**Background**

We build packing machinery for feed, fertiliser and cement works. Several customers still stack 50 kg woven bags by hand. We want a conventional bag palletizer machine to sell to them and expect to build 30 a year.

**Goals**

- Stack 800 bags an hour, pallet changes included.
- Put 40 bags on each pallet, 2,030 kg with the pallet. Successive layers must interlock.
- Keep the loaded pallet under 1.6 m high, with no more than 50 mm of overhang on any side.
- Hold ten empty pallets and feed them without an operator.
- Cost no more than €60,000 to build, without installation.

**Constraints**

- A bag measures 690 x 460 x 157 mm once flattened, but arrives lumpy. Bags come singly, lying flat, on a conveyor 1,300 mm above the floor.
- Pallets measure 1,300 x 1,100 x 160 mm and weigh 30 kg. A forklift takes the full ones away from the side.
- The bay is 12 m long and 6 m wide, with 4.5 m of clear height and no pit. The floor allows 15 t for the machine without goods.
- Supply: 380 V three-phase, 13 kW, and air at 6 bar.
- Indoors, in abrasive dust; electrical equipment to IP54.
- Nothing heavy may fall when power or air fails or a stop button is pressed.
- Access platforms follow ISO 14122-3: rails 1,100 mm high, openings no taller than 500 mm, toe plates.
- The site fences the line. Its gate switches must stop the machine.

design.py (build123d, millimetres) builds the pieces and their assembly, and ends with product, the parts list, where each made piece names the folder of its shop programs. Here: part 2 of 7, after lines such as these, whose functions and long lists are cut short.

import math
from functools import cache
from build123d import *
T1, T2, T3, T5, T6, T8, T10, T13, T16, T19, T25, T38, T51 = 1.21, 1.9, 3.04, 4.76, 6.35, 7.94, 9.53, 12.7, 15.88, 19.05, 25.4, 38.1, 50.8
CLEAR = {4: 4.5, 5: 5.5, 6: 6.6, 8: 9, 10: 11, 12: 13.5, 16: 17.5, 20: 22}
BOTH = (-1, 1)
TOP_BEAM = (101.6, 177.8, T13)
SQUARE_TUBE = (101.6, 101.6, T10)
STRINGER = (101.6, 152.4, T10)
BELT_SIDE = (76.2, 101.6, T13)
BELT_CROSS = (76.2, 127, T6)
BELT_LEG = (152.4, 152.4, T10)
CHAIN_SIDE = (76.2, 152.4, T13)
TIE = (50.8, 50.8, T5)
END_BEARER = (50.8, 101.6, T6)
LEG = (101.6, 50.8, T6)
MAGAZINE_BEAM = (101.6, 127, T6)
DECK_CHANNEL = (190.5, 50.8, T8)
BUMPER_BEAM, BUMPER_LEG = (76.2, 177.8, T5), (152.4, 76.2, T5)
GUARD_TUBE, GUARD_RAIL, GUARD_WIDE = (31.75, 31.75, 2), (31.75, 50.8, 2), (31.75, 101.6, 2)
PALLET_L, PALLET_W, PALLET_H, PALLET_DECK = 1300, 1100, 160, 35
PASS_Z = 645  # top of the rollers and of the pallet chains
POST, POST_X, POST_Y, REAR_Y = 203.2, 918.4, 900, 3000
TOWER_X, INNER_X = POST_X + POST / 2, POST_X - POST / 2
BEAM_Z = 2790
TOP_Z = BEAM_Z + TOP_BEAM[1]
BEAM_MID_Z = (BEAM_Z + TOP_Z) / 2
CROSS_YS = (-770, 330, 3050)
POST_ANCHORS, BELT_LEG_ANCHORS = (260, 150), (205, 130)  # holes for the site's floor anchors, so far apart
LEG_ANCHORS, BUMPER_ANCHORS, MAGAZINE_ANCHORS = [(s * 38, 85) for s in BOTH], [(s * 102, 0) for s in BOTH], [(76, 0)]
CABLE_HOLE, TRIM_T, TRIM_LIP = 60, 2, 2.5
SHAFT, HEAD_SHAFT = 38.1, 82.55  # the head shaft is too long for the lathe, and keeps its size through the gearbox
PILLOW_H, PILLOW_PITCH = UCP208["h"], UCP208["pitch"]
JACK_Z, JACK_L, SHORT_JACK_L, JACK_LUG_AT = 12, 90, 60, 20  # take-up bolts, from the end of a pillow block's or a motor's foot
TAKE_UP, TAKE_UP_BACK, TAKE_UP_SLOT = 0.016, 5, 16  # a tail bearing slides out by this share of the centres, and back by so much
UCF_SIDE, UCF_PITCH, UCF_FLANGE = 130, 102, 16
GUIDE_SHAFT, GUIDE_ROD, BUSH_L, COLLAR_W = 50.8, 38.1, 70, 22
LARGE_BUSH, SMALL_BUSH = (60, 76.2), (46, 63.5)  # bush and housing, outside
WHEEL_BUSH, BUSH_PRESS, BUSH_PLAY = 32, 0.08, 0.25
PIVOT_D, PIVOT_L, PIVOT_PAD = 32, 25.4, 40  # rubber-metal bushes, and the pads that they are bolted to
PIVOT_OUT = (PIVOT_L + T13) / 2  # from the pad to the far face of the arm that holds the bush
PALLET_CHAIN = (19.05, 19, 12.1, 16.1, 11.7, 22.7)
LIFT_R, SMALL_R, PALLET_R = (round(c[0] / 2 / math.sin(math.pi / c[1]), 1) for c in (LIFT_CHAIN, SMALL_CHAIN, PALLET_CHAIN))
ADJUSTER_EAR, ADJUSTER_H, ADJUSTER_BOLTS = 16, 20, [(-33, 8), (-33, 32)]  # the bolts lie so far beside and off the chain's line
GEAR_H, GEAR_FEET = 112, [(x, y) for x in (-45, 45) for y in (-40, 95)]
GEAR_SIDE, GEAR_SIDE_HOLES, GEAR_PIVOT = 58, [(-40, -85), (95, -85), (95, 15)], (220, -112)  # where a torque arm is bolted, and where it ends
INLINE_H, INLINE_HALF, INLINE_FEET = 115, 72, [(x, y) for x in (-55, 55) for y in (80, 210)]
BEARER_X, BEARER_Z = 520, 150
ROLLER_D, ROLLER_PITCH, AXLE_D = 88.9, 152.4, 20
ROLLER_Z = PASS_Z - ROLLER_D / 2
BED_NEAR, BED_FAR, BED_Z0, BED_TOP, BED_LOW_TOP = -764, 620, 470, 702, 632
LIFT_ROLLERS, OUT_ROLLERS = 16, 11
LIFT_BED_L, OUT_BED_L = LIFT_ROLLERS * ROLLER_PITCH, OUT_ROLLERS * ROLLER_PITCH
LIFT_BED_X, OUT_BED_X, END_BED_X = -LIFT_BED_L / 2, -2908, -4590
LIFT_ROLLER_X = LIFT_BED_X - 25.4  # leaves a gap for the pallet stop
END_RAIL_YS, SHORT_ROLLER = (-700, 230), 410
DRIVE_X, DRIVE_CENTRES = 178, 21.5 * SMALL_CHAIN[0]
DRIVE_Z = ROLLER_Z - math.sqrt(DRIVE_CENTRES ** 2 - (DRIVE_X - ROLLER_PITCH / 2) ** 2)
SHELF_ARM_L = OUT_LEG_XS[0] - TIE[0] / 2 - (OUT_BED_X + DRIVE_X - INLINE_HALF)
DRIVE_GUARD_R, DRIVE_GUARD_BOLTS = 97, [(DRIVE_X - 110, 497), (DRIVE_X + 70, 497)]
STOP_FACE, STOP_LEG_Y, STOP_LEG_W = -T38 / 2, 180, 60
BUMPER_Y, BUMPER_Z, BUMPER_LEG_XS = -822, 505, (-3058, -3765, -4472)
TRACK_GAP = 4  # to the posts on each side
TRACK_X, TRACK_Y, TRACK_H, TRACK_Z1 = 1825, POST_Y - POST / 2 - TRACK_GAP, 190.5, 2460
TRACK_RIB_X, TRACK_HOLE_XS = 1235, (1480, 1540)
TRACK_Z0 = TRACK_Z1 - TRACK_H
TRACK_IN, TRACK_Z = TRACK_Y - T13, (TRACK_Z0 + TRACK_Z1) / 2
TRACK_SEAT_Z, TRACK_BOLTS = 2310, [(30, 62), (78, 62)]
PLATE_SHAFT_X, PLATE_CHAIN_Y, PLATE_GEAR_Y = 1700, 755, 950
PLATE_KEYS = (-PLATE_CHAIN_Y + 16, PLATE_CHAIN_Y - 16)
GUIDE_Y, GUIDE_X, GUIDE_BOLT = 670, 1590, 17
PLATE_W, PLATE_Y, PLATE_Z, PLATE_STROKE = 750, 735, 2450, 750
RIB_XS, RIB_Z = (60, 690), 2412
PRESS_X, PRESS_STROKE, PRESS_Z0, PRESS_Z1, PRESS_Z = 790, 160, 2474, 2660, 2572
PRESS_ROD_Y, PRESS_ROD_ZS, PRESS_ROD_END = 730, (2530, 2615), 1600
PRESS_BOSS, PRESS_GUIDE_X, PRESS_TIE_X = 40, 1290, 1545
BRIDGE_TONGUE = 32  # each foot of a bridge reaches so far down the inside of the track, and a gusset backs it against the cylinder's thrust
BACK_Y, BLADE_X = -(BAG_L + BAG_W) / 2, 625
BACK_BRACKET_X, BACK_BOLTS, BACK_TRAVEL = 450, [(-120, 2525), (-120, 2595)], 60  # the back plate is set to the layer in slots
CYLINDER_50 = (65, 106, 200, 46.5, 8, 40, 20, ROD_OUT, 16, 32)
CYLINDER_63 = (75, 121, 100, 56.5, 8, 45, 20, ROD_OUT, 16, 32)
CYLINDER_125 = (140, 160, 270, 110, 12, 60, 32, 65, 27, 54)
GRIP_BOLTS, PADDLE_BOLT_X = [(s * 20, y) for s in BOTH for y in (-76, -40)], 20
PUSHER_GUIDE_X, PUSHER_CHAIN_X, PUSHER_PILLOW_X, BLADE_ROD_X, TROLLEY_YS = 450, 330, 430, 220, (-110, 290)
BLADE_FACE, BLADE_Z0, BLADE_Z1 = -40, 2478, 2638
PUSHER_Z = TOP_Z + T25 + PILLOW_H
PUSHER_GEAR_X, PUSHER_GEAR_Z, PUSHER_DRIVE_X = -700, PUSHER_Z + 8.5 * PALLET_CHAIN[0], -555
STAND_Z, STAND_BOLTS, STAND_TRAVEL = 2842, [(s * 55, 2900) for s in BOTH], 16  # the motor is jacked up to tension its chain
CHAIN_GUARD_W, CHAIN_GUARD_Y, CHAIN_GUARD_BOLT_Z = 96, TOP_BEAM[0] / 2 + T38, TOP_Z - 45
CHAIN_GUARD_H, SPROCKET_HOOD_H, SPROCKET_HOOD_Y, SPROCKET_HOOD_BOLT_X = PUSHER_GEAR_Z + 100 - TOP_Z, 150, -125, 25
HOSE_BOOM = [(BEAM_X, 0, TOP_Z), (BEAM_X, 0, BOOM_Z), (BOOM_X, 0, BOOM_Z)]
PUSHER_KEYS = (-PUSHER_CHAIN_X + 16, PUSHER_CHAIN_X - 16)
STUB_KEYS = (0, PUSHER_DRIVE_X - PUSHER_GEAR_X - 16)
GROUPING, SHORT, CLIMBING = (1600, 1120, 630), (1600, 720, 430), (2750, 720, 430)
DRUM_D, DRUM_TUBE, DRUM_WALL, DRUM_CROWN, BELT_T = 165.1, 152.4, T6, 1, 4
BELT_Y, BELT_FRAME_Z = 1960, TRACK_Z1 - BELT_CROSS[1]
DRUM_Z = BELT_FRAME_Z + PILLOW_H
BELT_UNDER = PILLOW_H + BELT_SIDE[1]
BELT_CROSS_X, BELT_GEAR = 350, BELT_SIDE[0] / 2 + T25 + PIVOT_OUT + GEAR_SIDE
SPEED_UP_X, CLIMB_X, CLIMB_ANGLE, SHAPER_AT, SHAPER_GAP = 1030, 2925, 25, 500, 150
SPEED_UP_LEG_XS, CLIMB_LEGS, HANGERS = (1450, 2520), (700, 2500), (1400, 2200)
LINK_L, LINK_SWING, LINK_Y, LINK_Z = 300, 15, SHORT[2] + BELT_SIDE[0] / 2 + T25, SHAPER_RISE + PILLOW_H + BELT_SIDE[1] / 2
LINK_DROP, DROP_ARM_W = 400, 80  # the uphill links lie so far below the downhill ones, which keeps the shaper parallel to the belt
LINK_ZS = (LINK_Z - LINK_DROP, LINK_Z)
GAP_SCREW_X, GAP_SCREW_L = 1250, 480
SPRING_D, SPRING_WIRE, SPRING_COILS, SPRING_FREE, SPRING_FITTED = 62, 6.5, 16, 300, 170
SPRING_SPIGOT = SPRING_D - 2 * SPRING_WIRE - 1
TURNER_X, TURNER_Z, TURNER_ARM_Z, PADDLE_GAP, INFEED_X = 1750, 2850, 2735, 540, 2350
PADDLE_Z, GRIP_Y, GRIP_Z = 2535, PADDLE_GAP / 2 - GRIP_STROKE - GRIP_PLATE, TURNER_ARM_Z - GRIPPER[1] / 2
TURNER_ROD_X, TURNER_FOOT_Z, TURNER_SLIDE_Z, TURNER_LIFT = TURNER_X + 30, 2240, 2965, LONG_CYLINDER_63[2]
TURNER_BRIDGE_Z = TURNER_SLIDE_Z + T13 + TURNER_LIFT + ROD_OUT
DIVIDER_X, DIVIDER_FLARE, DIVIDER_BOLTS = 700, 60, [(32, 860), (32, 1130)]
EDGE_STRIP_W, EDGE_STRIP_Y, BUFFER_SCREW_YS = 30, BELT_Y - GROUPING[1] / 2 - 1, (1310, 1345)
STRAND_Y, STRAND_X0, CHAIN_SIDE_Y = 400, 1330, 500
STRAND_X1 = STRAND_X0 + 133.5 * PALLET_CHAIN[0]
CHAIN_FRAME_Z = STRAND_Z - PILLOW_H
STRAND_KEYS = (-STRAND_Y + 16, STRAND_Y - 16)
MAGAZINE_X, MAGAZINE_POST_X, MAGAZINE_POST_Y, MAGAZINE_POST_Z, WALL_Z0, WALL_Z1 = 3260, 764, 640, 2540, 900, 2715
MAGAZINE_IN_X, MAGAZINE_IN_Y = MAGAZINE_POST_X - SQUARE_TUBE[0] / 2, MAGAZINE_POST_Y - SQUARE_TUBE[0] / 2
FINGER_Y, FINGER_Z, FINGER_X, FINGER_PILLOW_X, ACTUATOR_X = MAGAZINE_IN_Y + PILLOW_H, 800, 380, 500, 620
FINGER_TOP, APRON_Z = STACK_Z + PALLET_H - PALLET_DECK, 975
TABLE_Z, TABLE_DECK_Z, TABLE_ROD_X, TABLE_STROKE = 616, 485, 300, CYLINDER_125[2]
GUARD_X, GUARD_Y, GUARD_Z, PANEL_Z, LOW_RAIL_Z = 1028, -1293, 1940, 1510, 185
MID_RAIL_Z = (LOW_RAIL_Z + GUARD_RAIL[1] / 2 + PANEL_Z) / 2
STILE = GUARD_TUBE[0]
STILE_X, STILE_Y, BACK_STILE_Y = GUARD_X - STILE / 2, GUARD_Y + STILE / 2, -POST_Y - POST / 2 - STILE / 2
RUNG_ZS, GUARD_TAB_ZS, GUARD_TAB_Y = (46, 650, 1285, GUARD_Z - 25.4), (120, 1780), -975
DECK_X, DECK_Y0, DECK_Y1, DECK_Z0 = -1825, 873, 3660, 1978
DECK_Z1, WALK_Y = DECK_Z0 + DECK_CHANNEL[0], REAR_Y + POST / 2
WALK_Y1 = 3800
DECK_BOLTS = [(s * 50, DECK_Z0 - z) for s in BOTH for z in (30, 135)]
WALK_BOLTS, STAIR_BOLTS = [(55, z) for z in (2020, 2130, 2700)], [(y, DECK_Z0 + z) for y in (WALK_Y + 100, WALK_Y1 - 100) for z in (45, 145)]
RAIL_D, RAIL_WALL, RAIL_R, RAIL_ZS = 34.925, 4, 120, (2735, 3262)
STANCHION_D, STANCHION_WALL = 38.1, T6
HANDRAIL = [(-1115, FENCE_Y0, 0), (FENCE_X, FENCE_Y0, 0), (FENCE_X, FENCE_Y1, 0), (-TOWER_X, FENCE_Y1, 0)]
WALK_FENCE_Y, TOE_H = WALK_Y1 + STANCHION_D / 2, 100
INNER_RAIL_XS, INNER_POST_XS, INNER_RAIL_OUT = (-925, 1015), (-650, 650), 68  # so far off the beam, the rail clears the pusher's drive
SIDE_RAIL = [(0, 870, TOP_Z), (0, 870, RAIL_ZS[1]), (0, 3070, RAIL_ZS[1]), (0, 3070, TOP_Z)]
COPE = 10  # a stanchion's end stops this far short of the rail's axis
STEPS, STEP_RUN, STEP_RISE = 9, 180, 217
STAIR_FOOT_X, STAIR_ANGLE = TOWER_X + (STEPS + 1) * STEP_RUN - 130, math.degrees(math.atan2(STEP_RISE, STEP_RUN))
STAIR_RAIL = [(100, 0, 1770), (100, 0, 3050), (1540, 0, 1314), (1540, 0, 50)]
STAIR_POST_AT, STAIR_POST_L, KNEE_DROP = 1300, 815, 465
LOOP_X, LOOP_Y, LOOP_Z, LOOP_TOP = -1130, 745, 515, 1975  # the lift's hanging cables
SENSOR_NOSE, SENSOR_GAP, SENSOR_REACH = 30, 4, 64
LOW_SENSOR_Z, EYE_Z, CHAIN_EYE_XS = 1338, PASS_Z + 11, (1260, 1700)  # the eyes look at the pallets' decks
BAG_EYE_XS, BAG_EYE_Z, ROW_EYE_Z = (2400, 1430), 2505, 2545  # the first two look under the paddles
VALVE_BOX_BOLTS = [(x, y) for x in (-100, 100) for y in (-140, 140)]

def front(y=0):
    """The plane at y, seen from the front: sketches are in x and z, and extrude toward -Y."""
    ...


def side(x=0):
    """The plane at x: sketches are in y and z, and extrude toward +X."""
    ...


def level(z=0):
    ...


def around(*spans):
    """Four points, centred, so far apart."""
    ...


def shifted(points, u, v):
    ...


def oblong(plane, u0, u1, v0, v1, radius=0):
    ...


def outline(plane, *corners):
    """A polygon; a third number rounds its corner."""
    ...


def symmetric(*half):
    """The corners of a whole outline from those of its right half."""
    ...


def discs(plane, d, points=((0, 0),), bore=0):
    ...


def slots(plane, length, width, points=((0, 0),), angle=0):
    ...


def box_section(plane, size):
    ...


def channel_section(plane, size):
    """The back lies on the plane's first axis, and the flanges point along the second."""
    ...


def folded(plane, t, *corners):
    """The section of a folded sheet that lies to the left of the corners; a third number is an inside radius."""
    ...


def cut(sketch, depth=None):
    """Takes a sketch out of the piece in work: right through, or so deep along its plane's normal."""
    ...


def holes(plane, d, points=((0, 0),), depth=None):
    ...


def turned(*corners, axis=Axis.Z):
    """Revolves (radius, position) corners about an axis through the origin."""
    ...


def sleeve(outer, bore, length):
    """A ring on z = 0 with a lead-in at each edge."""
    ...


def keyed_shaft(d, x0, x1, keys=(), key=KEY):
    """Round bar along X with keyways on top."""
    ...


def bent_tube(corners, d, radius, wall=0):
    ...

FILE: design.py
# ---------------------------------------------------------------- roller beds

def roller_xs(count):
    return [(k + 0.5) * ROLLER_PITCH for k in range(count)]


def cover_lug_xs(count):
    return [2 * ROLLER_PITCH, (count - 2) * ROLLER_PITCH]


def axle_holes(count, start=0):
    holes(front(), CLEAR[10], [(start + x, ROLLER_Z) for x in roller_xs(count)])


def lift_bed_side(top):
    extrude(oblong(front(), 0, LIFT_BED_L, BEARER_Z + 20, top, 5), T6 / 2, both=True)
    for x in (LIFT_BED_L / 2 + s * BEARER_X for s in BOTH):
        cut(oblong(front(), x - STRINGER[0] / 2 - 0.5, x + STRINGER[0] / 2 + 0.5, 0, BEARER_Z + STRINGER[1]))
    axle_holes(LIFT_ROLLERS, LIFT_ROLLER_X - LIFT_BED_X)


def chain_cover(count):
    extrude(folded(side(), T3, (-14, -115), (-14, 0), (98, 0), (98, -40)), count * ROLLER_PITCH)
    holes(level(), CLEAR[6], [(x, 20) for x in cover_lug_xs(count)])


def make_lift_bed_near_side():
    with BuildPart() as plate:
        lift_bed_side(BED_TOP)
    return plate.part


def make_lift_bed_far_side():
    with BuildPart() as plate:
        lift_bed_side(BED_LOW_TOP)
        holes(front(), CABLE_HOLE, [(LOOP_X - LIFT_BED_X, LOOP_Z)])
    return plate.part


def make_bed_high_side():
    with BuildPart() as channel:
        extrude(folded(side(), T6, (-T6, BED_TOP), (-T6, BED_Z0), (50, BED_Z0)), OUT_BED_L)
        axle_holes(OUT_ROLLERS)
        holes(front(), 6, DRIVE_GUARD_BOLTS)
    return channel.part


def make_bed_low_side():
    with BuildPart() as channel:
        extrude(folded(side(), T6, (-T6, BED_LOW_TOP), (-T6, BED_Z0), (50, BED_Z0)), OUT_BED_L)
        axle_holes(OUT_ROLLERS)
    return channel.part


def make_bed_leg():
    with BuildPart() as leg:
        extrude(channel_section(level(T10), LEG), BED_Z0 - T10)
    return leg.part


def make_leg_foot():
    with BuildPart() as foot:
        extrude(oblong(level(), -62, 62, -8, 110, 8), T10)
        holes(level(), CLEAR[12], LEG_ANCHORS)
    return foot.part


def make_leg_gusset():
    with BuildPart() as gusset:
        extrude(outline(front(), (0, 0), (175, 0), (175, -8), (8, -186), (0, -186)), T6 / 2, both=True)
    return gusset.part


def make_bed_tie():
    with BuildPart() as tie:
        extrude(box_section(front(), TIE), (BED_FAR - BED_NEAR) / 2, both=True)
    return tie.part


def make_end_bed_tie():
    with BuildPart() as tie:
        extrude(box_section(front(), TIE), (END_RAIL_YS[1] + SHORT_ROLLER - END_RAIL_YS[0]) / 2, both=True)
    return tie.part


def make_end_bed_bearer():
    """Carries the two inner sides of the last bed."""
    with BuildPart() as bearer:
        extrude(box_section(front(), END_BEARER), (END_RAIL_YS[1] + SHORT_ROLLER - END_RAIL_YS[0]) / 2, both=True)
    return bearer.part


def make_end_stop():
    with BuildPart() as stop:
        extrude(oblong(side(), END_RAIL_YS[0] - 20, END_RAIL_YS[1] + SHORT_ROLLER + 20, BED_Z0, PASS_Z + 100, 10), -T10)
    return stop.part


def make_cover_lug():
    with BuildPart() as lug:
        extrude(oblong(level(), -15, 15, 0, 32), -T10)
        holes(level(), 6, [(0, 20)])
    return lug.part


def make_lift_chain_cover():
    with BuildPart() as cover:
        chain_cover(LIFT_ROLLERS)
    return cover.part


def make_bed_chain_cover():
    with BuildPart() as cover:
        chain_cover(OUT_ROLLERS)
    return cover.part


def make_cover_end():
    with BuildPart() as end:
        extrude(outline(side(), (-17, -115), (-17, T3, 6), (101, T3, 6), (101, -40), (60, -66), (0, -66), (0, -115)), -T3)
    return end.part


def make_drive_shelf():
    with BuildPart() as shelf:
        extrude(oblong(level(), -110, 218, 50, 245, 6), T10)
        cut(slots(level(), CLEAR[10] + 20, CLEAR[10], shifted(INLINE_FEET, 7, 0)))  # the motor is jacked along these to tension its chain
    return shelf.part


def make_shelf_arm():
    """Holds the discharge bed's overhanging shelf against the chain's pull."""
    with BuildPart() as arm:
        extrude(box_section(side(), TIE), SHELF_ARM_L)
    return arm.part


def make_drive_guard_face():
    r, top = DRIVE_GUARD_R, 510 - DRIVE_Z
    tip = -r * math.tan(math.radians(30))
    with BuildPart() as face:
        extrude(outline(front(), (r, top), (r, -r, r - 2), (tip, -r, r - 2), (tip - (top + r) * math.tan(math.radians(30)) + 40, top - 69), (-165, top)), T3)
        holes(front(), CLEAR[6], shifted(DRIVE_GUARD_BOLTS, -DRIVE_X, -DRIVE_Z))
    return face.part


def make_drive_guard_wrap():
    r, top = DRIVE_GUARD_R - T2, BED_Z0 - 4 - DRIVE_Z
    tip = -r * math.tan(math.radians(30))
    with BuildPart() as wrap:
        extrude(folded(front(), T2, (r, top), (r, -r, r - 2), (tip, -r, r - 2), (tip - 180 * math.tan(math.radians(30)), 180 - r)), -100)
    return wrap.part


def make_stop_deck():
    with BuildPart() as deck:
        extrude(oblong(level(), -75, 50, BED_NEAR, BED_FAR), T13)
        for y in (-STOP_LEG_Y, STOP_LEG_Y):
            cut(oblong(level(), STOP_FACE - T13 - 0.5, STOP_FACE + 0.5, y - STOP_LEG_W / 2 - 1, y + STOP_LEG_W / 2 + 1))
        holes(level(), CYLINDER_63[5] + 1)
        holes(level(), CLEAR[8], around(CYLINDER_63[3]))
    return deck.part


def make_stop_guide():
    with BuildPart() as guide:
        extrude(outline(front(), (0, 0), (0, 68, 3), (-14, 68), (-40, 12), (-40, 0)), T19 / 2, both=True)
    return guide.part


def make_pallet_stop():
    inner, outer = STOP_LEG_Y - STOP_LEG_W / 2, STOP_LEG_Y + STOP_LEG_W / 2
    with BuildPart() as stop:
        extrude(outline(side(STOP_FACE), *symmetric((inner, 0, 10), (inner, -150, 6), (outer, -150, 6), (outer, 127, 10))), -T13)
    return stop.part


def make_stop_block():
    with BuildPart() as block:
        extrude(oblong(level(), STOP_FACE, -STOP_FACE, STOP_FACE, -STOP_FACE), 33)
        holes(level(), 16)
    return block.part


def make_bumper_beam():
    with BuildPart() as beam:
        extrude(box_section(side(), BUMPER_BEAM), (BUMPER_LEG_XS[0] - BUMPER_LEG_XS[-1] + BUMPER_LEG[0]) / 2, both=True)
    return beam.part


def make_bumper_cap():
    w, h, wall = BUMPER_BEAM
    with BuildPart() as cap:
        extrude(oblong(side(), -w / 2, w / 2, -h / 2, h / 2, 2 * wall), T3 / 2, both=True)
    return cap.part


def make_bumper_leg():
    with BuildPart() as leg:
        extrude(box_section(level(T10), BUMPER_LEG), BUMPER_Z - T10)
    return leg.part


def make_bumper_foot():
    with BuildPart() as foot:
        extrude(oblong(level(), -125, 125, -55, 55, 8), T10)
        holes(level(), CLEAR[12], BUMPER_ANCHORS)
    return foot.part


# ---------------------------------------------------------------- track frame and sliding plates

def make_track_side():
    with BuildPart() as plate:
        extrude(oblong(front(), -TRACK_X, TRACK_X, TRACK_Z0 - TRACK_Z, TRACK_Z1 - TRACK_Z), T13 / 2, both=True)
        holes(front(), 48, [(s * PLATE_SHAFT_X, 0) for s in BOTH])
        holes(front(), 14, [p for s in BOTH for p in shifted(around(UCF_PITCH), s * PLATE_SHAFT_X, 0)])
        holes(front(), 16, [(s * x, 0) for s in BOTH for x in TRACK_HOLE_XS])
        holes(front(), CLEAR[10], [(k * (GUIDE_X + T19 / 2), s * GUIDE_BOLT) for k in (-1, 0, 1) for s in BOTH])
    return plate.part


def make_track_rib():
    with BuildPart() as rib:
        extrude(oblong(side(), 0, 16, -TRACK_H / 2, TRACK_H / 2), T6 / 2, both=True)
    return rib.part


def make_track_end():
    h = (TRACK_Z1 - TRACK_Z0) / 2
    with BuildPart() as channel:
        extrude(folded(front(), T5, (-55, -h), (0, -h), (0, h), (-55, h)), TRACK_IN, both=True)
    return channel.part


def make_track_seat():
    with BuildPart() as seat:
        extrude(oblong(level(), 0, 105, TRACK_GAP + 2, 100), T19 / 2, both=True)
        holes(level(), 16, TRACK_BOLTS)
    return seat.part


def make_track_lug():
    with BuildPart() as lug:
        extrude(oblong(level(), 4, 105, 0, 100), T16 / 2, both=True)
        cut(slots(level(), CLEAR[16] + 2 * TRACK_GAP, CLEAR[16], TRACK_BOLTS, 90))
    return lug.part


def guide_bracket(bore):
    reach = TRACK_IN - GUIDE_Y
    extrude(oblong(side(), 0, reach, -30, 30), T19 / 2, both=True)
    extrude(discs(side(), 84), T19 / 2, both=True)
    holes(side(), bore)
    holes(front(reach), 10, [(0, s * GUIDE_BOLT) for s in BOTH], 26)


def make_end_guide_bracket():
    with BuildPart() as bracket:
        guide_bracket(CLEAR[16])
    return bracket.part


def make_middle_guide_bracket():
    with BuildPart() as bracket:
        guide_bracket(GUIDE_SHAFT + 0.4)
    return bracket.part


def make_plate_guide_shaft():
    with BuildPart() as shaft:
        extrude(discs(side(), GUIDE_SHAFT), GUIDE_X, both=True)
        for s in BOTH:
            holes(side(s * GUIDE_X), 16, depth=-s * 40)
    return shaft.part


def make_large_bush_housing():
    with BuildPart() as housing:
        sleeve(LARGE_BUSH[1], LARGE_BUSH[0] - BUSH_PRESS, BUSH_L)
    return housing.part


def make_small_bush_housing():
    with BuildPart() as housing:
        sleeve(SMALL_BUSH[1], SMALL_BUSH[0] - BUSH_PRESS, BUSH_L)
    return housing.part


def make_sliding_plate():
    with BuildPart() as plate:
        extrude(oblong(level(), 1, PLATE_W, -PLATE_Y, PLATE_Y, 6), T5)
    return plate.part


def make_plate_rib():
    top, under = PLATE_Z - TRACK_Z, RIB_Z - TRACK_Z
    with BuildPart() as rib:
        extrude(outline(side(), *symmetric((PLATE_Y, top), (PLATE_Y, -50, 10), (GUIDE_Y - 52, -50, 20), (GUIDE_Y - 52, under, 15))), T10 / 2, both=True)
        holes(side(), LARGE_BUSH[1] + 0.2, [(s * GUIDE_Y, 0) for s in BOTH])
        holes(side(), 10, [p for y, z in ADJUSTER_BOLTS for p in around(2 * (PLATE_CHAIN_Y + y), 2 * (SMALL_R - z))])
    return rib.part


def make_plate_stiffener():
    with BuildPart() as rib:
        extrude(oblong(side(), -PLATE_Y, PLATE_Y, RIB_Z - TRACK_Z, PLATE_Z - TRACK_Z), T10 / 2, both=True)
    return rib.part


def make_plate_tail_shaft():
    with BuildPart() as shaft:
        keyed_shaft(SHAFT, -TRACK_Y - 58, TRACK_Y + 58, PLATE_KEYS)
    return shaft.part


def make_plate_drive_shaft():
    with BuildPart() as shaft:
        keyed_shaft(SHAFT, -TRACK_Y - 58, PLATE_GEAR_Y + 85, (*PLATE_KEYS, PLATE_GEAR_Y))
    return shaft.part


def make_plate_motor_hanger():
    root = TRACK_Y - PLATE_GEAR_Y + GEAR_SIDE + PIVOT_OUT
    with BuildPart() as hanger:
        extrude(outline(side(), (-20, 0), (20, 0), (90, root + 20), (90, root), (-20, root)), T25 / 2, both=True)  # takes the torque arm's bush
        holes(level(), 12, depth=-26)
    return hanger.part


# ---------------------------------------------------------------- presses

def press_rods():
    return [(s * PRESS_ROD_Y, z) for s in BOTH for z in PRESS_ROD_ZS]


def make_press_plate():
    with BuildPart() as plate:
        extrude(oblong(side(), -770, 770, PRESS_Z0, PRESS_Z1, 12), T10)
        holes(side(), CLEAR[12], press_rods())
    return plate.part


def make_press_boss():
    with BuildPart() as boss:
        extrude(discs(side(), 38.1, bore=16), PRESS_BOSS)
    return boss.part


def make_press_rod():
    with BuildPart() as rod:
        extrude(discs(side(), GUIDE_ROD), PRESS_ROD_END - PRESS_X - T10)
        holes(side(), 12, depth=32)
    return rod.part


def make_press_tie():
    half = (PRESS_ROD_ZS[1] - PRESS_ROD_ZS[0]) / 2
    with BuildPart() as tie:
        extrude(oblong(side(), -35, 35, -half - 38, half + 38, 25), T19 / 2, both=True)
        holes(side(), GUIDE_ROD + 0.3, [(0, s * half) for s in BOTH])
        holes(front(), 8, [(0, s * half) for s in BOTH], 40)
    return tie.part


def make_press_guide():
    with BuildPart() as guide:
        extrude(outline(side(), (-45, TRACK_Z1), (TRACK_Y - PRESS_ROD_Y, TRACK_Z1), (45, PRESS_Z1 + 5, 30), (-45, PRESS_Z1 + 5, 30)), T19 / 2, both=True)
        holes(side(), SMALL_BUSH[1] + 0.2, [(0, z) for z in PRESS_ROD_ZS])
    return guide.part


def make_press_gusset():
    with BuildPart() as gusset:
        extrude(outline(front(), (0, 0), (70, 0), (70, 8), (8, 70), (0, 70)), T6 / 2, both=True)
    return gusset.part


def make_press_bridge():
    y, z = TRACK_IN, TRACK_Z1 - BRIDGE_TONGUE
    tongue = [(y - BRIDGE_TONGUE, TRACK_Z1, 10), (y - BRIDGE_TONGUE, z, 10), (y, z), (y, TRACK_Z1)]
    with BuildPart() as bridge:
        extrude(outline(side(), *symmetric((640, TRACK_Z1 + 20), (660, TRACK_Z1), *tongue, (TRACK_Y - 2, TRACK_Z1), (TRACK_Y - 2, PRESS_Z1 + 5))), -T19)
        holes(side(), SMALL_BUSH[1] + 0.2, press_rods())
        holes(side(), CYLINDER_63[5] + 1, [(0, PRESS_Z)])
        holes(side(), CLEAR[8], shifted(around(CYLINDER_63[3]), 0, PRESS_Z))
    return bridge.part


def make_press_bridge_rib():
    with BuildPart() as rib:
        extrude(oblong(level(), -T19, 70, -760, 760), T10)
    return rib.part


def make_back_plate():
    with BuildPart() as plate:
        extrude(folded(side(), T5, (-50, PRESS_Z0 - 10), (0, PRESS_Z0 - 10), (0, PRESS_Z1), (-50, PRESS_Z1)), BLADE_X, both=True)
    return plate.part


def make_back_plate_tongue():
    with BuildPart() as tongue:
        extrude(oblong(side(), -172, -T5, 2495, 2625), T10)
        cut(slots(side(), CLEAR[12] + BACK_TRAVEL, CLEAR[12], BACK_BOLTS))
    return tongue.part


def make_back_plate_bracket():
    wall = -TRACK_Y - BACK_Y
    with BuildPart() as bracket:
        extrude(outline(side(), (wall - 15, TRACK_Z1 - 50), (wall, TRACK_Z1 - 50), (wall, TRACK_Z1), (wall + 50, TRACK_Z1), (wall + 80, 2490), (-88, 2490), (-88, 2630), (-150, 2630), (wall - 15, 2490)), -T13)
        holes(side(), 12, BACK_BOLTS)
    return bracket.part


# ---------------------------------------------------------------- pusher

def make_pusher_guide_shaft():
    half = (CROSS_YS[2] - CROSS_YS[1] - TOP_BEAM[0] - T3) / 2
    with BuildPart() as shaft:
        extrude(discs(front(), GUIDE_SHAFT), half, both=True)
        for s in BOTH:
            holes(front(s * half), 16, depth=s * 42)
    return shaft.part


def make_shaft_shim():
    with BuildPart() as shim:
        extrude(oblong(front(), -26, 26, -40, 26, 4), -T3)  # thicker or thinner as the gap needs
        holes(front(), CLEAR[16])
    return shim.part


def make_trolley_cheek():
    chain = PUSHER_Z - SMALL_R
    with BuildPart() as cheek:
        extrude(outline(front(), *symmetric((505, 2822, 10), (505, 2935, 20), (PUSHER_CHAIN_X - 18, 2935, 10), (PUSHER_CHAIN_X - 18, chain + 12))), T10 / 2, both=True)
        holes(front(), LARGE_BUSH[1] + 0.2, [(s * PUSHER_GUIDE_X, BEAM_MID_Z) for s in BOTH])
        holes(front(), 10, [(s * (PUSHER_CHAIN_X + x), chain - z) for s in BOTH for x, z in ADJUSTER_BOLTS])
    return cheek.part


def make_trolley_deck():
    with BuildPart() as deck:
        extrude(oblong(level(), -380, 380, TROLLEY_YS[0] + T10 / 2, TROLLEY_YS[1] - T10 / 2), -T13)
        holes(level(), SMALL_BUSH[1] + 0.2, [(s * BLADE_ROD_X, 0) for s in BOTH])
        holes(level(), CYLINDER_50[5] + 1)
        holes(level(), CLEAR[8], around(CYLINDER_50[3]))
    return deck.part


def make_pusher_blade():
    with BuildPart() as blade:
        extrude(folded(side(), T8, (35, BLADE_Z1), (BLADE_FACE, BLADE_Z1), (BLADE_FACE, BLADE_Z0), (15, BLADE_Z0)), BLADE_X, both=True)
        holes(level(BLADE_Z1), CLEAR[12], [(s * BLADE_ROD_X, 0) for s in BOTH], -T8)
        holes(level(BLADE_Z1), 16.5, depth=-T8)
    return blade.part


def make_lifting_rod():
    with BuildPart() as rod:
        extrude(discs(level(), GUIDE_ROD), 290)
        holes(level(), 12, depth=32)
    return rod.part


def make_pillow_pad():
    with BuildPart() as pad:
        extrude(oblong(level(), -30, 30, -95, 95, 5), T25)
        holes(level(), 14, [(0, s * PILLOW_PITCH / 2) for s in BOTH])
    return pad.part


def make_pusher_tail_shaft():
    with BuildPart() as shaft:
        keyed_shaft(SHAFT, -PUSHER_PILLOW_X - 45, PUSHER_PILLOW_X + 45, PUSHER_KEYS)
    return shaft.part


def make_pusher_head_shaft():
    with BuildPart() as shaft:
        keyed_shaft(SHAFT, PUSHER_DRIVE_X - 10, PUSHER_PILLOW_X + 45, (PUSHER_DRIVE_X + 16, *PUSHER_KEYS))
    return shaft.part


def make_stub_shaft():
    with BuildPart() as shaft:
        keyed_shaft(SHAFT, -85, STUB_KEYS[1] + 26, STUB_KEYS)
    return shaft.part


def make_pusher_motor_seat():
    with BuildPart() as seat:
        extrude(oblong(level(), -80, 80, -65, 125, 6), -T19)
        holes(level(), CLEAR[10], GEAR_FEET)
    return seat.part


def make_pusher_motor_stand():
    """Lies flat on the beam's face, so that the overhung chain loads it on edge."""
    with BuildPart() as stand:
        extrude(oblong(front(), -80, 80, STAND_Z, PUSHER_GEAR_Z - GEAR_H - T19), T16)
        cut(slots(front(), CLEAR[16] + STAND_TRAVEL, CLEAR[16], shifted(STAND_BOLTS, 0, -4), 90))
    return stand.part


def make_guard_boss():
    with BuildPart() as boss:
        extrude(discs(level(), 19.05), -T38)
        holes(level(), 6, depth=-18)
    return boss.part


def chain_guard_corners():
    y = CHAIN_GUARD_Y
    return [(-y, CHAIN_GUARD_H, y - 3), (y, CHAIN_GUARD_H, y - 3)]


def sprocket_hood_corners():
    return [(SPROCKET_HOOD_Y, SPROCKET_HOOD_H), (CHAIN_GUARD_Y, SPROCKET_HOOD_H, 60)]


def guard_cheek(corners, shaft_z):
    """A cheek under the corners, slotted from below to drop over a shaft."""
    extrude(outline(side(), (corners[0][0], 2), *corners, (CHAIN_GUARD_Y, 2)), T3 / 2, both=True)
    cut(slots(side(), 2 * (shaft_z - TOP_Z) + SHAFT + 8, SHAFT + 8, angle=90))


def make_pusher_chain_guard():
    with BuildPart() as guard:
        extrude(folded(side(), T3, (-CHAIN_GUARD_Y, -60), *chain_guard_corners(), (CHAIN_GUARD_Y, -60)), CHAIN_GUARD_W / 2, both=True)
        holes(front(), CLEAR[6], [(0, CHAIN_GUARD_BOLT_Z - TOP_Z)])
    return guard.part


def make_inner_guard_cheek():
    with BuildPart() as cheek:
        guard_cheek(chain_guard_corners(), PUSHER_Z)
    return cheek.part


def make_outer_guard_cheek():
    with BuildPart() as cheek:
        guard_cheek(chain_guard_corners(), PUSHER_GEAR_Z + STAND_TRAVEL)
    return cheek.part


def make_sprocket_hood():
    with BuildPart() as hood:
        extrude(folded(side(), T3, *sprocket_hood_corners(), (CHAIN_GUARD_Y, -60)), CHAIN_GUARD_W / 2, both=True)
        holes(front(), CLEAR[6], [(s * SPROCKET_HOOD_BOLT_X, CHAIN_GUARD_BOLT_Z - TOP_Z) for s in BOTH])
    return hood.part


def make_sprocket_hood_cheek():
    with BuildPart() as cheek:
        guard_cheek(sprocket_hood_corners(), PUSHER_Z)
    return cheek.part


def make_hose_boom():
    with BuildPart() as boom:
        bent_tube(HOSE_BOOM, RAIL_D, RAIL_R, RAIL_WALL)
    return boom.part


# ---------------------------------------------------------------- bag belts and turner

def take_up(centres):
    return round(TAKE_UP * centres)


def take_up_slots(start, centres):
    """The middles and the length of the two slots under a tail bearing."""
    travel = take_up(centres)
    return [start + centres + (travel - TAKE_UP_BACK + s * PILLOW_PITCH) / 2 for s in BOTH], travel + TAKE_UP_BACK + TAKE_UP_SLOT


def conveyor_side(section, start, centres):
    """A side tube, tapped for the drive's bearing and slotted for the tail's."""
    middles, long = take_up_slots(start, centres)
    extrude(box_section(side(start - 95), section), centres + 195 + take_up(centres))
    holes(level(), 14, [(start + s * PILLOW_PITCH / 2, 0) for s in BOTH], section[1])
    cut(slots(level(), long, TAKE_UP_SLOT, [(x, 0) for x in middles]), section[1])


def slider_bed(belt):
    extrude(oblong(level(), 100, belt[0] - 100, -belt[1] / 2, belt[1] / 2, 10), T5)


def drum_tube(belt):
    extrude(discs(side(), DRUM_TUBE, bore=DRUM_TUBE - 2 * DRUM_WALL), belt[1] / 2 + 10, both=True)


def make_short_belt_side():
    with BuildPart() as tube:
        conveyor_side(BELT_SIDE, 0, SHORT[0])
    return tube.part


def make_long_belt_side():
    with BuildPart() as tube:
        conveyor_side(BELT_SIDE, 0, CLIMBING[0])
        holes(level(), 20, [(GAP_SCREW_X, 0)], BELT_SIDE[1])
    return tube.part


def make_nut_bar():
    with BuildPart() as bar:
        extrude(oblong(level(), -18, 18, -90, 90, 4), -T16)
        holes(level(), 14, [(0, s * PILLOW_PITCH / 2) for s in BOTH])
    return bar.part


def make_belt_lug():
    with BuildPart() as lug:
        extrude(oblong(level(), -90, 30, -30, 30), T25)  # stands above the side tube's round corner
        holes(level(), CLEAR[12] + 1)
    return lug.part


def make_wide_belt_cross():
    with BuildPart() as tube:
        extrude(box_section(front(), BELT_CROSS), GROUPING[2] + BELT_SIDE[0] / 2, both=True)
        holes(level(), 8, [(0, BELT_Y - y) for y in BUFFER_SCREW_YS], BELT_CROSS[1])
    return tube.part


def make_edge_strip():
    """The grouping belt's edge bears on it while a row is pushed off."""
    with BuildPart() as strip:
        extrude(oblong(level(), -685, 685, -EDGE_STRIP_W, 0, 12), T8)
    return strip.part


def make_narrow_belt_cross():
    with BuildPart() as tube:
        extrude(box_section(front(), BELT_CROSS), SHORT[2] + BELT_SIDE[0] / 2, both=True)
    return tube.part


def make_grouping_bed():
    with BuildPart() as bed:
        slider_bed(GROUPING)
    return bed.part


def make_short_bed():
    with BuildPart() as bed:
        slider_bed(SHORT)
    return bed.part


def make_climbing_bed():
    with BuildPart() as bed:
        slider_bed(CLIMBING)
    return bed.part


def make_wide_drum_tube():
    with BuildPart() as tube:
        drum_tube(GROUPING)
    return tube.part


def make_narrow_drum_tube():
    with BuildPart() as tube:
        drum_tube(SHORT)
    return tube.part


def make_drum_disc():
    with BuildPart() as disc:
        extrude(discs(side(), DRUM_TUBE - 2 * DRUM_WALL - 0.2, bore=SHAFT + 0.2), T13 / 2, both=True)
    return disc.part


def make_wide_drive_axle():
    with BuildPart() as shaft:
        keyed_shaft(SHAFT, -GROUPING[2] - 45, GROUPING[2] + BELT_GEAR + 85, [GROUPING[2] + BELT_GEAR])
    return shaft.part


def make_wide_tail_axle():
    with BuildPart() as shaft:
        keyed_shaft(SHAFT, -GROUPING[2] - 45, GROUPING[2] + 45)
    return shaft.part


def make_narrow_drive_axle():
    with BuildPart() as shaft:
        keyed_shaft(SHAFT, -SHORT[2] - 45, SHORT[2] + BELT_GEAR + 85, [SHORT[2] + BELT_GEAR])
    return shaft.part


def make_narrow_tail_axle():
    with BuildPart() as shaft:
        keyed_shaft(SHAFT, -SHORT[2] - 45, SHORT[2] + 45)
    return shaft.part


def make_gear_arm():
    """A hollow-shaft gearmotor hangs on its shaft, and leans on the frame only through the rubber bush in this arm."""
    y, z = GEAR_PIVOT
    with BuildPart() as arm:
        extrude(outline(side(-GEAR_SIDE), (-58, -103, 8), (-58, -67, 8), (77, -67, 20), (77, 33, 8), (115, 33, 8), (115, -74, 5), (y + 28, z + 28, 20), (y + 28, z - 28, 20), (y - 30, z - 28), (110, -103)), -T13)
        holes(side(), CLEAR[10], GEAR_SIDE_HOLES)
        holes(side(), PIVOT_D, [GEAR_PIVOT])
    return arm.part


def make_pivot_pad():
    half = PIVOT_PAD / 2
    with BuildPart() as pad:
        extrude(oblong(level(), -half, half, -half, half), -T25)
        holes(level(), 12)
    return pad.part


def make_jack_lug():
    with BuildPart() as lug:
        extrude(oblong(level(JACK_LUG_AT), -16, 16, -JACK_Z, 14), T13)
        holes(level(), 10)
    return lug.part


def make_belt_leg():
    with BuildPart() as leg:
        extrude(box_section(level(T13), BELT_LEG), DRUM_Z - BELT_UNDER - 2 * T13)
    return leg.part


def climb_leg_top(along):
    """Where the middle of a leg's cut lies, so far down the slope."""
    return (Pos(CLIMB_X, 0, DRUM_Z) * Rot(0, CLIMB_ANGLE, 0) * Pos(along, 0, -BELT_UNDER - T13)).position


def climb_leg(along):
    extrude(box_section(level(T13), BELT_LEG), DRUM_Z)
    split(bisect_by=Plane(Pos(0, 0, climb_leg_top(along).Z) * Rot(0, CLIMB_ANGLE, 0)), keep=Keep.BOTTOM)


def make_tall_climb_leg():
    with BuildPart() as leg:
        climb_leg(CLIMB_LEGS[0])
    return leg.part


def make_short_climb_leg():
    with BuildPart() as leg:
        climb_leg(CLIMB_LEGS[1])
    return leg.part


def make_belt_leg_cap():
    with BuildPart() as cap:
        extrude(oblong(level(), -95, 95, -85, 85, 8), -T13)
    return cap.part

def make_belt_leg_foot():
    with BuildPart() as foot:
        extrude(oblong(level(), -125, 125, -95, 95, 8), T13)
        holes(level(), CLEAR[12], around(*BELT_LEG_ANCHORS))
    return foot.part


def make_belt_leg_tie():
    with BuildPart() as tie:
        extrude(box_section(front(), SQUARE_TUBE), SHORT[2] - BELT_LEG[1] / 2, both=True)
    return tie.part


def make_hanger_pad():
    with BuildPart() as pad:
        extrude(oblong(front(), -60, 60, -32, 32, 4), T13 / 2, both=True)
    return pad.part


def make_shaper_hanger():
    """Carries a link's fixed end in its lower or its upper hole; its arm stops the shaper's rise."""
    foot, stop, tip = 20 - BELT_UNDER, LINK_Z + PIVOT_PAD / 2 + LINK_L * math.sin(math.radians(LINK_SWING)), -LINK_L - 15
    with BuildPart() as hanger:
        extrude(outline(front(), (-50, foot), (50, foot), (50, stop + 70, 30), (tip, stop + 35, 10), (tip, stop), (-50, stop, 20)), T13 / 2, both=True)
        holes(front(), 12, [(0, z) for z in LINK_ZS])
    return hanger.part


def make_shaper_drop_arm():
    """Reaches down from the shaper's side to an uphill link; its top meets the hanger's arm."""
    half, end = DROP_ARM_W / 2, PIVOT_PAD / 2
    with BuildPart() as arm:
        extrude(outline(front(), *symmetric((end, -LINK_DROP - end, 10), (half, -half), (half, end))), T25 / 2, both=True)
        holes(front(), 12, [(0, -LINK_DROP)])
    return arm.part


def make_shaper_link():
    with BuildPart() as link:
        extrude(slots(level(PIVOT_OUT), LINK_L + 60, 60, [(LINK_L / 2, 0)]), -T13)
        holes(level(), PIVOT_D, [(0, 0), (LINK_L, 0)])
    return link.part


def make_shaper_spring():
    with BuildPart() as spring:
        extrude(discs(level(), SPRING_D, bore=SPRING_D - 2 * SPRING_WIRE), SPRING_FITTED)
    return spring.part


def make_spring_seat():
    r, rim, bore = SPRING_SPIGOT / 2, SPRING_D / 2 + 2, 10.5
    with BuildPart() as seat:
        turned((bore + 0.5, -T8), (rim - 0.5, -T8), (rim, 0.5 - T8), (rim, 0), (r, 0), (r, 9), (r - 1, 10), (bore + 0.5, 10), (bore, 9.5), (bore, 0.5 - T8))
    return seat.part


def make_spring_spigot():
    with BuildPart() as spigot:
        extrude(discs(level(), SPRING_SPIGOT), -T10)
    return spigot.part


def make_buffer_table():
    with BuildPart() as table:
        extrude(outline(level(), *symmetric((755, PLATE_Y - 15, 6), (755, 1280, 6), (685, 1280, 6), (685, EDGE_STRIP_Y - EDGE_STRIP_W - 1, 6))), T6)
        holes(level(), 6, [(s * (DIVIDER_X + x), y) for s in BOTH for x, y in DIVIDER_BOLTS])
        with Locations(*[(s * (GROUPING[0] / 2 - BELT_CROSS_X), y, T6) for s in BOTH for y in BUFFER_SCREW_YS]):
            CounterSinkHole(CLEAR[8] / 2, 9, counter_sink_angle=90)
    return table.part


def make_divider():
    """Flared toward the belt, with its leading edge turned away from the bags."""
    with BuildPart() as divider:
        extrude(folded(level(20), T3, (DIVIDER_FLARE + 35, 1350), (DIVIDER_FLARE, 1350), (0, 1200), (0, 810)), 130)
        extrude(folded(front(810), T3, (0, 30), (0, 0), (50, 0)), -360)
        holes(level(), CLEAR[6], DIVIDER_BOLTS)
    return divider.part


def make_left_divider():
    with BuildPart() as divider:
        mirror(make_divider(), about=Plane.YZ)
    return divider.part


def make_row_stop():
    """Its legs step over the take-up bolts, and are welded down the outside of the side tubes."""
    w = GROUPING[2]
    flank = w + BELT_SIDE[0] / 2
    leg = [(w - 30, 36, 10), (flank, 36, 10), (flank, -76), (flank + 60, -76, 10), (flank + 60, 60, 20), (w + 30, 125, 20)]
    with BuildPart() as stop:
        extrude(outline(side(), *symmetric((w - 30, 148, 10), *leg, (w + 30, 300, 20))), T16 / 2, both=True)
        holes(side(), 18, [(0, ROW_EYE_Z - BELT_FRAME_Z)])
    return stop.part


def make_turner_post():
    with BuildPart() as post:
        extrude(box_section(level(TURNER_FOOT_Z), SQUARE_TUBE), TURNER_BRIDGE_Z - T19 - TURNER_FOOT_Z)
    return post.part


def make_turner_bridge():
    with BuildPart() as bridge:
        extrude(oblong(level(), -70, 210, -578, 578, 8), -T19)
        holes(level(), SMALL_BUSH[1] + 0.2, [(0, s * BLADE_ROD_X) for s in BOTH])
        holes(level(), CYLINDER_63[5] + 1)
        holes(level(), CLEAR[8], around(CYLINDER_63[3]))
    return bridge.part


def make_turner_slide():
    with BuildPart() as slide:
        extrude(oblong(level(), -45, TURNER_X + GEAR_H + T19 - TURNER_ROD_X + 6, -260, 260, 8), T13)
        holes(level(), CLEAR[12], [(0, s * BLADE_ROD_X) for s in BOTH])
        holes(level(), 16.5)
    return slide.part


def make_turner_cheek():
    with BuildPart() as cheek:
        extrude(oblong(side(), -90, 140, -90, TURNER_SLIDE_Z - TURNER_Z), T19)
        holes(side(), CLEAR[10], [(y, z) for z, y in GEAR_FEET])
    return cheek.part


def make_turner_shaft():
    with BuildPart() as shaft:
        keyed_shaft(SHAFT, TURNER_ARM_Z - TURNER_Z, 84, [0])
        holes(side(84), 16, depth=-38)
    return shaft.part


def make_turner_arm():
    """The finger along X passes under the home switch."""
    flag = GEAR_H + T19 + SENSOR_REACH + 12
    with BuildPart() as arm:
        extrude(outline(level(), *symmetric((35, -172, 8), (60, -100), (60, 100), (35, 172, 8))), T13)
        extrude(oblong(level(), 0, flag, -10, 10, 3), T13)
        holes(level(), SHAFT + 0.2)
        holes(level(), CLEAR[8], [(x, s * (GRIP_Y + y)) for s in BOTH for x, y in GRIP_BOLTS])
    return arm.part


def make_turner_paddle():
    with BuildPart() as paddle:
        extrude(folded(level(22), T5, (-250, 30), (-180, 0), (180, 0), (250, 30)), PADDLE_Z - GRIP_Z - 22)
        holes(front(), CLEAR[8], [(s * PADDLE_BOLT_X, 0) for s in BOTH])
    return paddle.part


# ---------------------------------------------------------------- pallet chains

def make_chain_side():
    with BuildPart() as tube:
        conveyor_side(CHAIN_SIDE, STRAND_X0, STRAND_X1 - STRAND_X0)
    return tube.part


def make_chain_cross():
    with BuildPart() as tube:
        extrude(box_section(front(), TIE), CHAIN_SIDE_Y + CHAIN_SIDE[0] / 2, both=True)
    return tube.part


def make_chain_leg():
    with BuildPart() as leg:
        extrude(channel_section(level(T10), LEG), CHAIN_FRAME_Z - CHAIN_SIDE[1] - T10)
    return leg.part


def make_wear_rail():
    with BuildPart() as rail:
        extrude(outline(front(), *symmetric((1185, 0), (1185, PASS_Z - PALLET_CHAIN[3] - CHAIN_FRAME_Z - TIE[1], 20))), T19 / 2, both=True)
    return rail.part


def make_strand_tail_shaft():
    with BuildPart() as shaft:
        keyed_shaft(SHAFT, -CHAIN_SIDE_Y - 45, CHAIN_SIDE_Y + 45, STRAND_KEYS)
    return shaft.part


def make_strand_drive_shaft():
    with BuildPart() as shaft:
        keyed_shaft(SHAFT, -CHAIN_SIDE_Y - 45, CHAIN_SIDE_Y + BELT_GEAR + 85, (*STRAND_KEYS, CHAIN_SIDE_Y + BELT_GEAR))
    return shaft.part


# ---------------------------------------------------------------- magazine

def make_magazine_post():
    with BuildPart() as post:
        extrude(box_section(level(T10), SQUARE_TUBE), MAGAZINE_POST_Z - T10)
    return post.part


def make_magazine_post_cap():
    half = SQUARE_TUBE[0] / 2 - T3
    with BuildPart() as cap:
        extrude(oblong(level(MAGAZINE_POST_Z), -half, half, -half, half, 16), T3)
    return cap.part


def make_magazine_foot():
    with BuildPart() as foot:
        extrude(oblong(level(), -60, 100, -60, 60, 8), T10)
        holes(level(), CLEAR[12], MAGAZINE_ANCHORS)
    return foot.part


def make_magazine_beam():
    with BuildPart() as beam:
        extrude(box_section(side(), MAGAZINE_BEAM), MAGAZINE_IN_X, both=True)
    return beam.part


def make_magazine_sill():
    with BuildPart() as beam:
        extrude(box_section(front(), MAGAZINE_BEAM), MAGAZINE_IN_Y, both=True)
    return beam.part


def make_magazine_rib():
    with BuildPart() as rib:
        extrude(box_section(front(), TIE), MAGAZINE_IN_Y, both=True)
    return rib.part


def make_magazine_wall():
    edge, notch = MAGAZINE_POST_Y + 40, MAGAZINE_IN_Y - T13 - 2
    with BuildPart() as wall:
        extrude(outline(side(), *symmetric((notch, WALL_Z0), (notch, APRON_Z + 2), (edge, APRON_Z + 2), (edge, MAGAZINE_POST_Z), (edge - 80, WALL_Z1))), T6 / 2, both=True)
    return wall.part


def make_magazine_back():
    with BuildPart() as wall:
        extrude(oblong(front(), T6 - MAGAZINE_IN_X, MAGAZINE_IN_X - T6, 1120, MAGAZINE_POST_Z), -T6)
        holes(front(), 22, [(0, LOW_SENSOR_Z)])
    return wall.part


def make_magazine_skirt():
    with BuildPart() as skirt:
        extrude(oblong(side(), -MAGAZINE_POST_Y, MAGAZINE_POST_Y, 60, 620, 6), T3)
    return skirt.part


def make_valve_plate():
    with BuildPart() as plate:
        extrude(oblong(level(), -135, 135, -240, 240, 6), -T6)
        holes(level(), 6, VALVE_BOX_BOLTS)
    return plate.part


def make_magazine_apron():
    with BuildPart() as apron:
        extrude(oblong(front(), -MAGAZINE_POST_X - 30, MAGAZINE_POST_X + 30, 700, APRON_Z), -T13)
        holes(front(), 14, shifted(around(2 * FINGER_PILLOW_X, PILLOW_PITCH), 0, FINGER_Z))
        holes(front(), 8, [(ACTUATOR_X, FINGER_Z + s * 85) for s in BOTH])
    return apron.part


def make_finger_shaft():
    with BuildPart() as shaft:
        keyed_shaft(SHAFT, -FINGER_PILLOW_X - 45, ACTUATOR_X + 40, [ACTUATOR_X])
    return shaft.part


def make_finger():
    top, under, tip = FINGER_TOP - FINGER_Z, APRON_Z - FINGER_Z, FINGER_Y - PALLET_W / 2 + 40
    with BuildPart() as finger:
        extrude(outline(side(), (-36, -36, 30), (36, -36, 30), (36, 40), (14, 80), (14, under, 12), (tip, under), (tip, top), (-36, top, 20)), T38 / 2, both=True)
        holes(side(), SHAFT + 0.4)
    return finger.part


def make_table_deck():
    with BuildPart() as deck:
        extrude(oblong(level(), -370, 370, CHAIN_SIDE[0] / 2 - CHAIN_SIDE_Y, CHAIN_SIDE_Y - CHAIN_SIDE[0] / 2), T16)
        holes(level(), SMALL_BUSH[1] + 0.2, [(s * TABLE_ROD_X, 0) for s in BOTH])
        holes(level(), CYLINDER_125[5] + 1)
        holes(level(), CLEAR[12], around(CYLINDER_125[3]))
    return deck.part


def make_lift_table():
    with BuildPart() as table:
        extrude(oblong(level(), -440, 440, -330, 330, 30), T19)
        with Locations(*[(s * TABLE_ROD_X, 0, T19) for s in BOTH]):
            CounterSinkHole(CLEAR[12] / 2, 13.5, counter_sink_angle=90)
    return table.part


def make_table_boss():
    with BuildPart() as boss:
        extrude(discs(level(), 63.5, bore=CYLINDER_125[8]), TABLE_DECK_Z + CYLINDER_125[7] - TABLE_Z)
    return boss.part


def make_table_rod():
    with BuildPart() as rod:
        extrude(discs(level(), GUIDE_ROD), -470)
        holes(level(), 12, depth=-32)
    return rod.part


# ---------------------------------------------------------------- mesh guard

def make_guard_stile():
    with BuildPart() as stile:
        extrude(box_section(level(), GUARD_TUBE), GUARD_Z)
    return stile.part


def make_guard_rung():
    with BuildPart() as rung:
        extrude(box_section(front(), GUARD_RAIL), (BACK_STILE_Y - STILE_Y - STILE) / 2, both=True)
    return rung.part


def make_guard_rail():
    with BuildPart() as rail:
        extrude(box_section(side(), GUARD_RAIL), GUARD_X - STILE, both=True)
    return rail.part


def make_guard_mid_rail():
    with BuildPart() as rail:
        extrude(box_section(side(), GUARD_WIDE), GUARD_X - STILE, both=True)
    return rail.part


def guard_bays():
    """Bottom and top of the lower and of the upper opening."""
    return [(LOW_RAIL_Z + GUARD_RAIL[1] / 2, MID_RAIL_Z - GUARD_WIDE[1] / 2), (MID_RAIL_Z + GUARD_WIDE[1] / 2, PANEL_Z)]


def make_guard_mullion():
    bottom, top = guard_bays()[0]
    with BuildPart() as mullion:
        extrude(box_section(level(), GUARD_WIDE), top - bottom)
    return mullion.part


def make_guard_panel():
    with BuildPart() as panel:
        extrude(oblong(front(), 4 - GUARD_X, GUARD_X - 4, PANEL_Z, GUARD_Z, 3), T2)
    return panel.part


def make_guard_tab():
    with BuildPart() as tab:
        extrude(oblong(side(), -POST_Y - POST / 2 - GUARD_TAB_Y, 22, -22, 22), T6 / 2, both=True)
        holes(side(), CLEAR[10])
    return tab.part


# ---------------------------------------------------------------- platform and stairs

def make_deck_bracket():
    reach = DECK_X + TOWER_X + 10
    with BuildPart() as bracket:
        extrude(outline(front(), (-T16, 0), (reach, 0), (reach, -35), (-T16, -165)), T19 / 2, both=True)
    return bracket.part


def make_deck_bracket_back():
    with BuildPart() as back:
        extrude(oblong(side(), -80, 80, DECK_Z0 - 165, DECK_Z0, 5), -T16)
        holes(side(), CLEAR[16], DECK_BOLTS)
    return back.part


def make_long_deck_channel():
    with BuildPart() as channel:
        extrude(channel_section(Plane.ZX, DECK_CHANNEL), (DECK_Y1 - DECK_Y0) / 2, both=True)
    return channel.part


def make_short_deck_channel():
    with BuildPart() as channel:
        extrude(channel_section(Plane.ZX, DECK_CHANNEL), (-TOWER_X - DECK_X) / 2 - DECK_CHANNEL[1], both=True)
    return channel.part


def make_walk_channel():
    with BuildPart() as channel:
        extrude(channel_section(Plane.ZX, DECK_CHANNEL), TOWER_X - T10, both=True)
    return channel.part


def make_deck_plate():
    """Its edges are folded up as toe plates. The one under the top beam is taller, so that less than 500 stays open there."""
    wide, long, bend, top = -TOWER_X - DECK_X - 8, DECK_Y1 - DECK_Y0 - 8, 15, T6 + TOE_H
    y0, y1 = POST_Y + POST / 2 - DECK_Y0, REAR_Y - POST / 2 - DECK_Y0
    with BuildPart() as plate:
        extrude(folded(side(8 + bend), T6, (8, top), (8, 0), (long, 0), (long, top)), wide - 8 - bend)
        cut(oblong(level(), wide - bend, wide + 1, y0 - 10, y1 + 10))
        extrude(folded(front(long - bend), T6, (8, top), (8, 0), (100, 0)), long - 8 - 2 * bend)
        extrude(folded(front(y1), T6, (wide - 100, 0), (wide, 0), (wide, top + 20)), y1 - y0)
    return plate.part


def make_walk_plate():
    with BuildPart() as plate:
        extrude(oblong(level(), -TOWER_X, TOWER_X, 8, WALK_Y1 - WALK_Y - 8), T6)
    return plate.part


def make_walk_end():
    with BuildPart() as plate:
        extrude(oblong(side(), WALK_Y, WALK_Y1, DECK_Z0, DECK_Z1), T10 / 2, both=True)
        holes(side(), 12, STAIR_BOLTS)
    return plate.part


def make_walk_lug():
    with BuildPart() as lug:
        extrude(oblong(side(), 20, POST / 2, DECK_Z0, BEAM_Z - 20), T16 / 2, both=True)
        holes(side(), CLEAR[16], WALK_BOLTS)
    return lug.part


def make_walk_screen():
    """Shuts the walkway off from the belt and the drop behind it; its sight slots are too narrow for a hand."""
    with BuildPart() as screen:
        foot = DECK_Z1 + T6 + TOE_H  # its feet close the open backs of the posts
        extrude(outline(front(), *symmetric((TOWER_X, DECK_Z1), (TOWER_X, foot), (INNER_X, foot), (INNER_X, BEAM_Z - 6))), -T5)
        cut(slots(front(), 300, 12, [(x, z) for x in (-540, -180, 180, 540) for z in range(2480, 2720, 60)]))
    return screen.part


def make_toe_plate():
    with BuildPart() as plate:
        extrude(folded(level(), T5, (TOWER_X, 0), (-TOWER_X, 0), (-TOWER_X, DECK_Y1 - WALK_Y1)), TOE_H)
    return plate.part


def make_lower_stanchion():
    with BuildPart() as tube:
        extrude(discs(level(-COPE), STANCHION_D, bore=STANCHION_D - 2 * STANCHION_WALL), DECK_Z0 + COPE - RAIL_ZS[0])
        holes(side(), RAIL_D)
    return tube.part


def make_upper_stanchion():
    rise = RAIL_ZS[1] - RAIL_ZS[0]
    with BuildPart() as tube:
        extrude(discs(level(COPE), STANCHION_D, bore=STANCHION_D - 2 * STANCHION_WALL), rise - 2 * COPE)
        holes(side(), RAIL_D, [(0, 0), (0, rise)])
    return tube.part


def make_stanchion_cap():
    with BuildPart() as cap:
        extrude(discs(level(DECK_Z0 - RAIL_ZS[0]), STANCHION_D - 1, bore=4), -T3)  # the hole vents the tube
    return cap.part


def make_handrail():
    with BuildPart() as rail:
        bent_tube(HANDRAIL, RAIL_D, RAIL_R, RAIL_WALL)
    return rail.part


def make_rail_cap():
    with BuildPart() as cap:
        extrude(discs(level(), RAIL_D - 1), T3)
    return cap.part


def make_walk_rail():
    with BuildPart() as rail:
        extrude(discs(side(), RAIL_D, bore=RAIL_D - 2 * RAIL_WALL), 2 * TOWER_X)
    return rail.part


def make_inner_rail():
    with BuildPart() as rail:
        extrude(discs(side(INNER_RAIL_XS[0]), RAIL_D), INNER_RAIL_XS[1] - INNER_RAIL_XS[0])  # solid bar
    return rail.part


def make_inner_rail_post():
    """Reaches out from the beam's back and up to the rail."""
    top, face = -RAIL_D / 2, -INNER_RAIL_OUT
    with BuildPart() as post:
        extrude(outline(side(), (face, -440), (15, -440, 20), (15, top), (-15, top), (-15, -320), (face, -320)), T13 / 2, both=True)
    return post.part


def make_side_rail():
    with BuildPart() as rail:
        bent_tube(SIDE_RAIL, RAIL_D, RAIL_R, RAIL_WALL)
    return rail.part


def make_stanchion_tab():
    with BuildPart() as tab:
        extrude(oblong(level(), 14.3, 60, 0, 55, 3), T6)
    return tab.part


def make_stair_head():
    with BuildPart() as plate:
        extrude(oblong(side(), WALK_Y + T6, WALK_Y1 - T6, DECK_Z0, DECK_Z1), T10)
        holes(side(), CLEAR[12], STAIR_BOLTS)
    return plate.part


def make_stair_stringer():
    run = (STEPS + 1) * STEP_RUN
    with BuildPart() as stringer:
        extrude(outline(front(), (0, DECK_Z1), (60, DECK_Z1), (run, 70), (run, T10), (run - 260, T10), (0, DECK_Z1 - 310)), T6 / 2, both=True)
    return stringer.part


def make_stair_tread():
    with BuildPart() as tread:
        extrude(folded(front(), T5, (200, -40), (200, 0), (0, 0), (0, -40)), (WALK_Y1 - WALK_Y) / 2 - T6, both=True)
    return tread.part


def make_stair_rail():
    with BuildPart() as rail:
        bent_tube(STAIR_RAIL, RAIL_D, RAIL_R, RAIL_WALL)
    return rail.part


def make_stair_post():
    with BuildPart() as tube:
        extrude(discs(level(-COPE), RAIL_D, bore=RAIL_D - 2 * RAIL_WALL), COPE - STAIR_POST_L)
        holes(side(), RAIL_D)
    return tube.part


def make_knee_rail():
    (x0, _, z0), (x1, _, z1) = STAIR_RAIL[1:3]
    with BuildPart() as rail:
        extrude(slots(front(), math.hypot(x1 - x0, z1 - z0) + 50, 50, [((x0 + x1) / 2, (z0 + z1) / 2 - KNEE_DROP)], -STAIR_ANGLE), T6 / 2, both=True)
    return rail.part
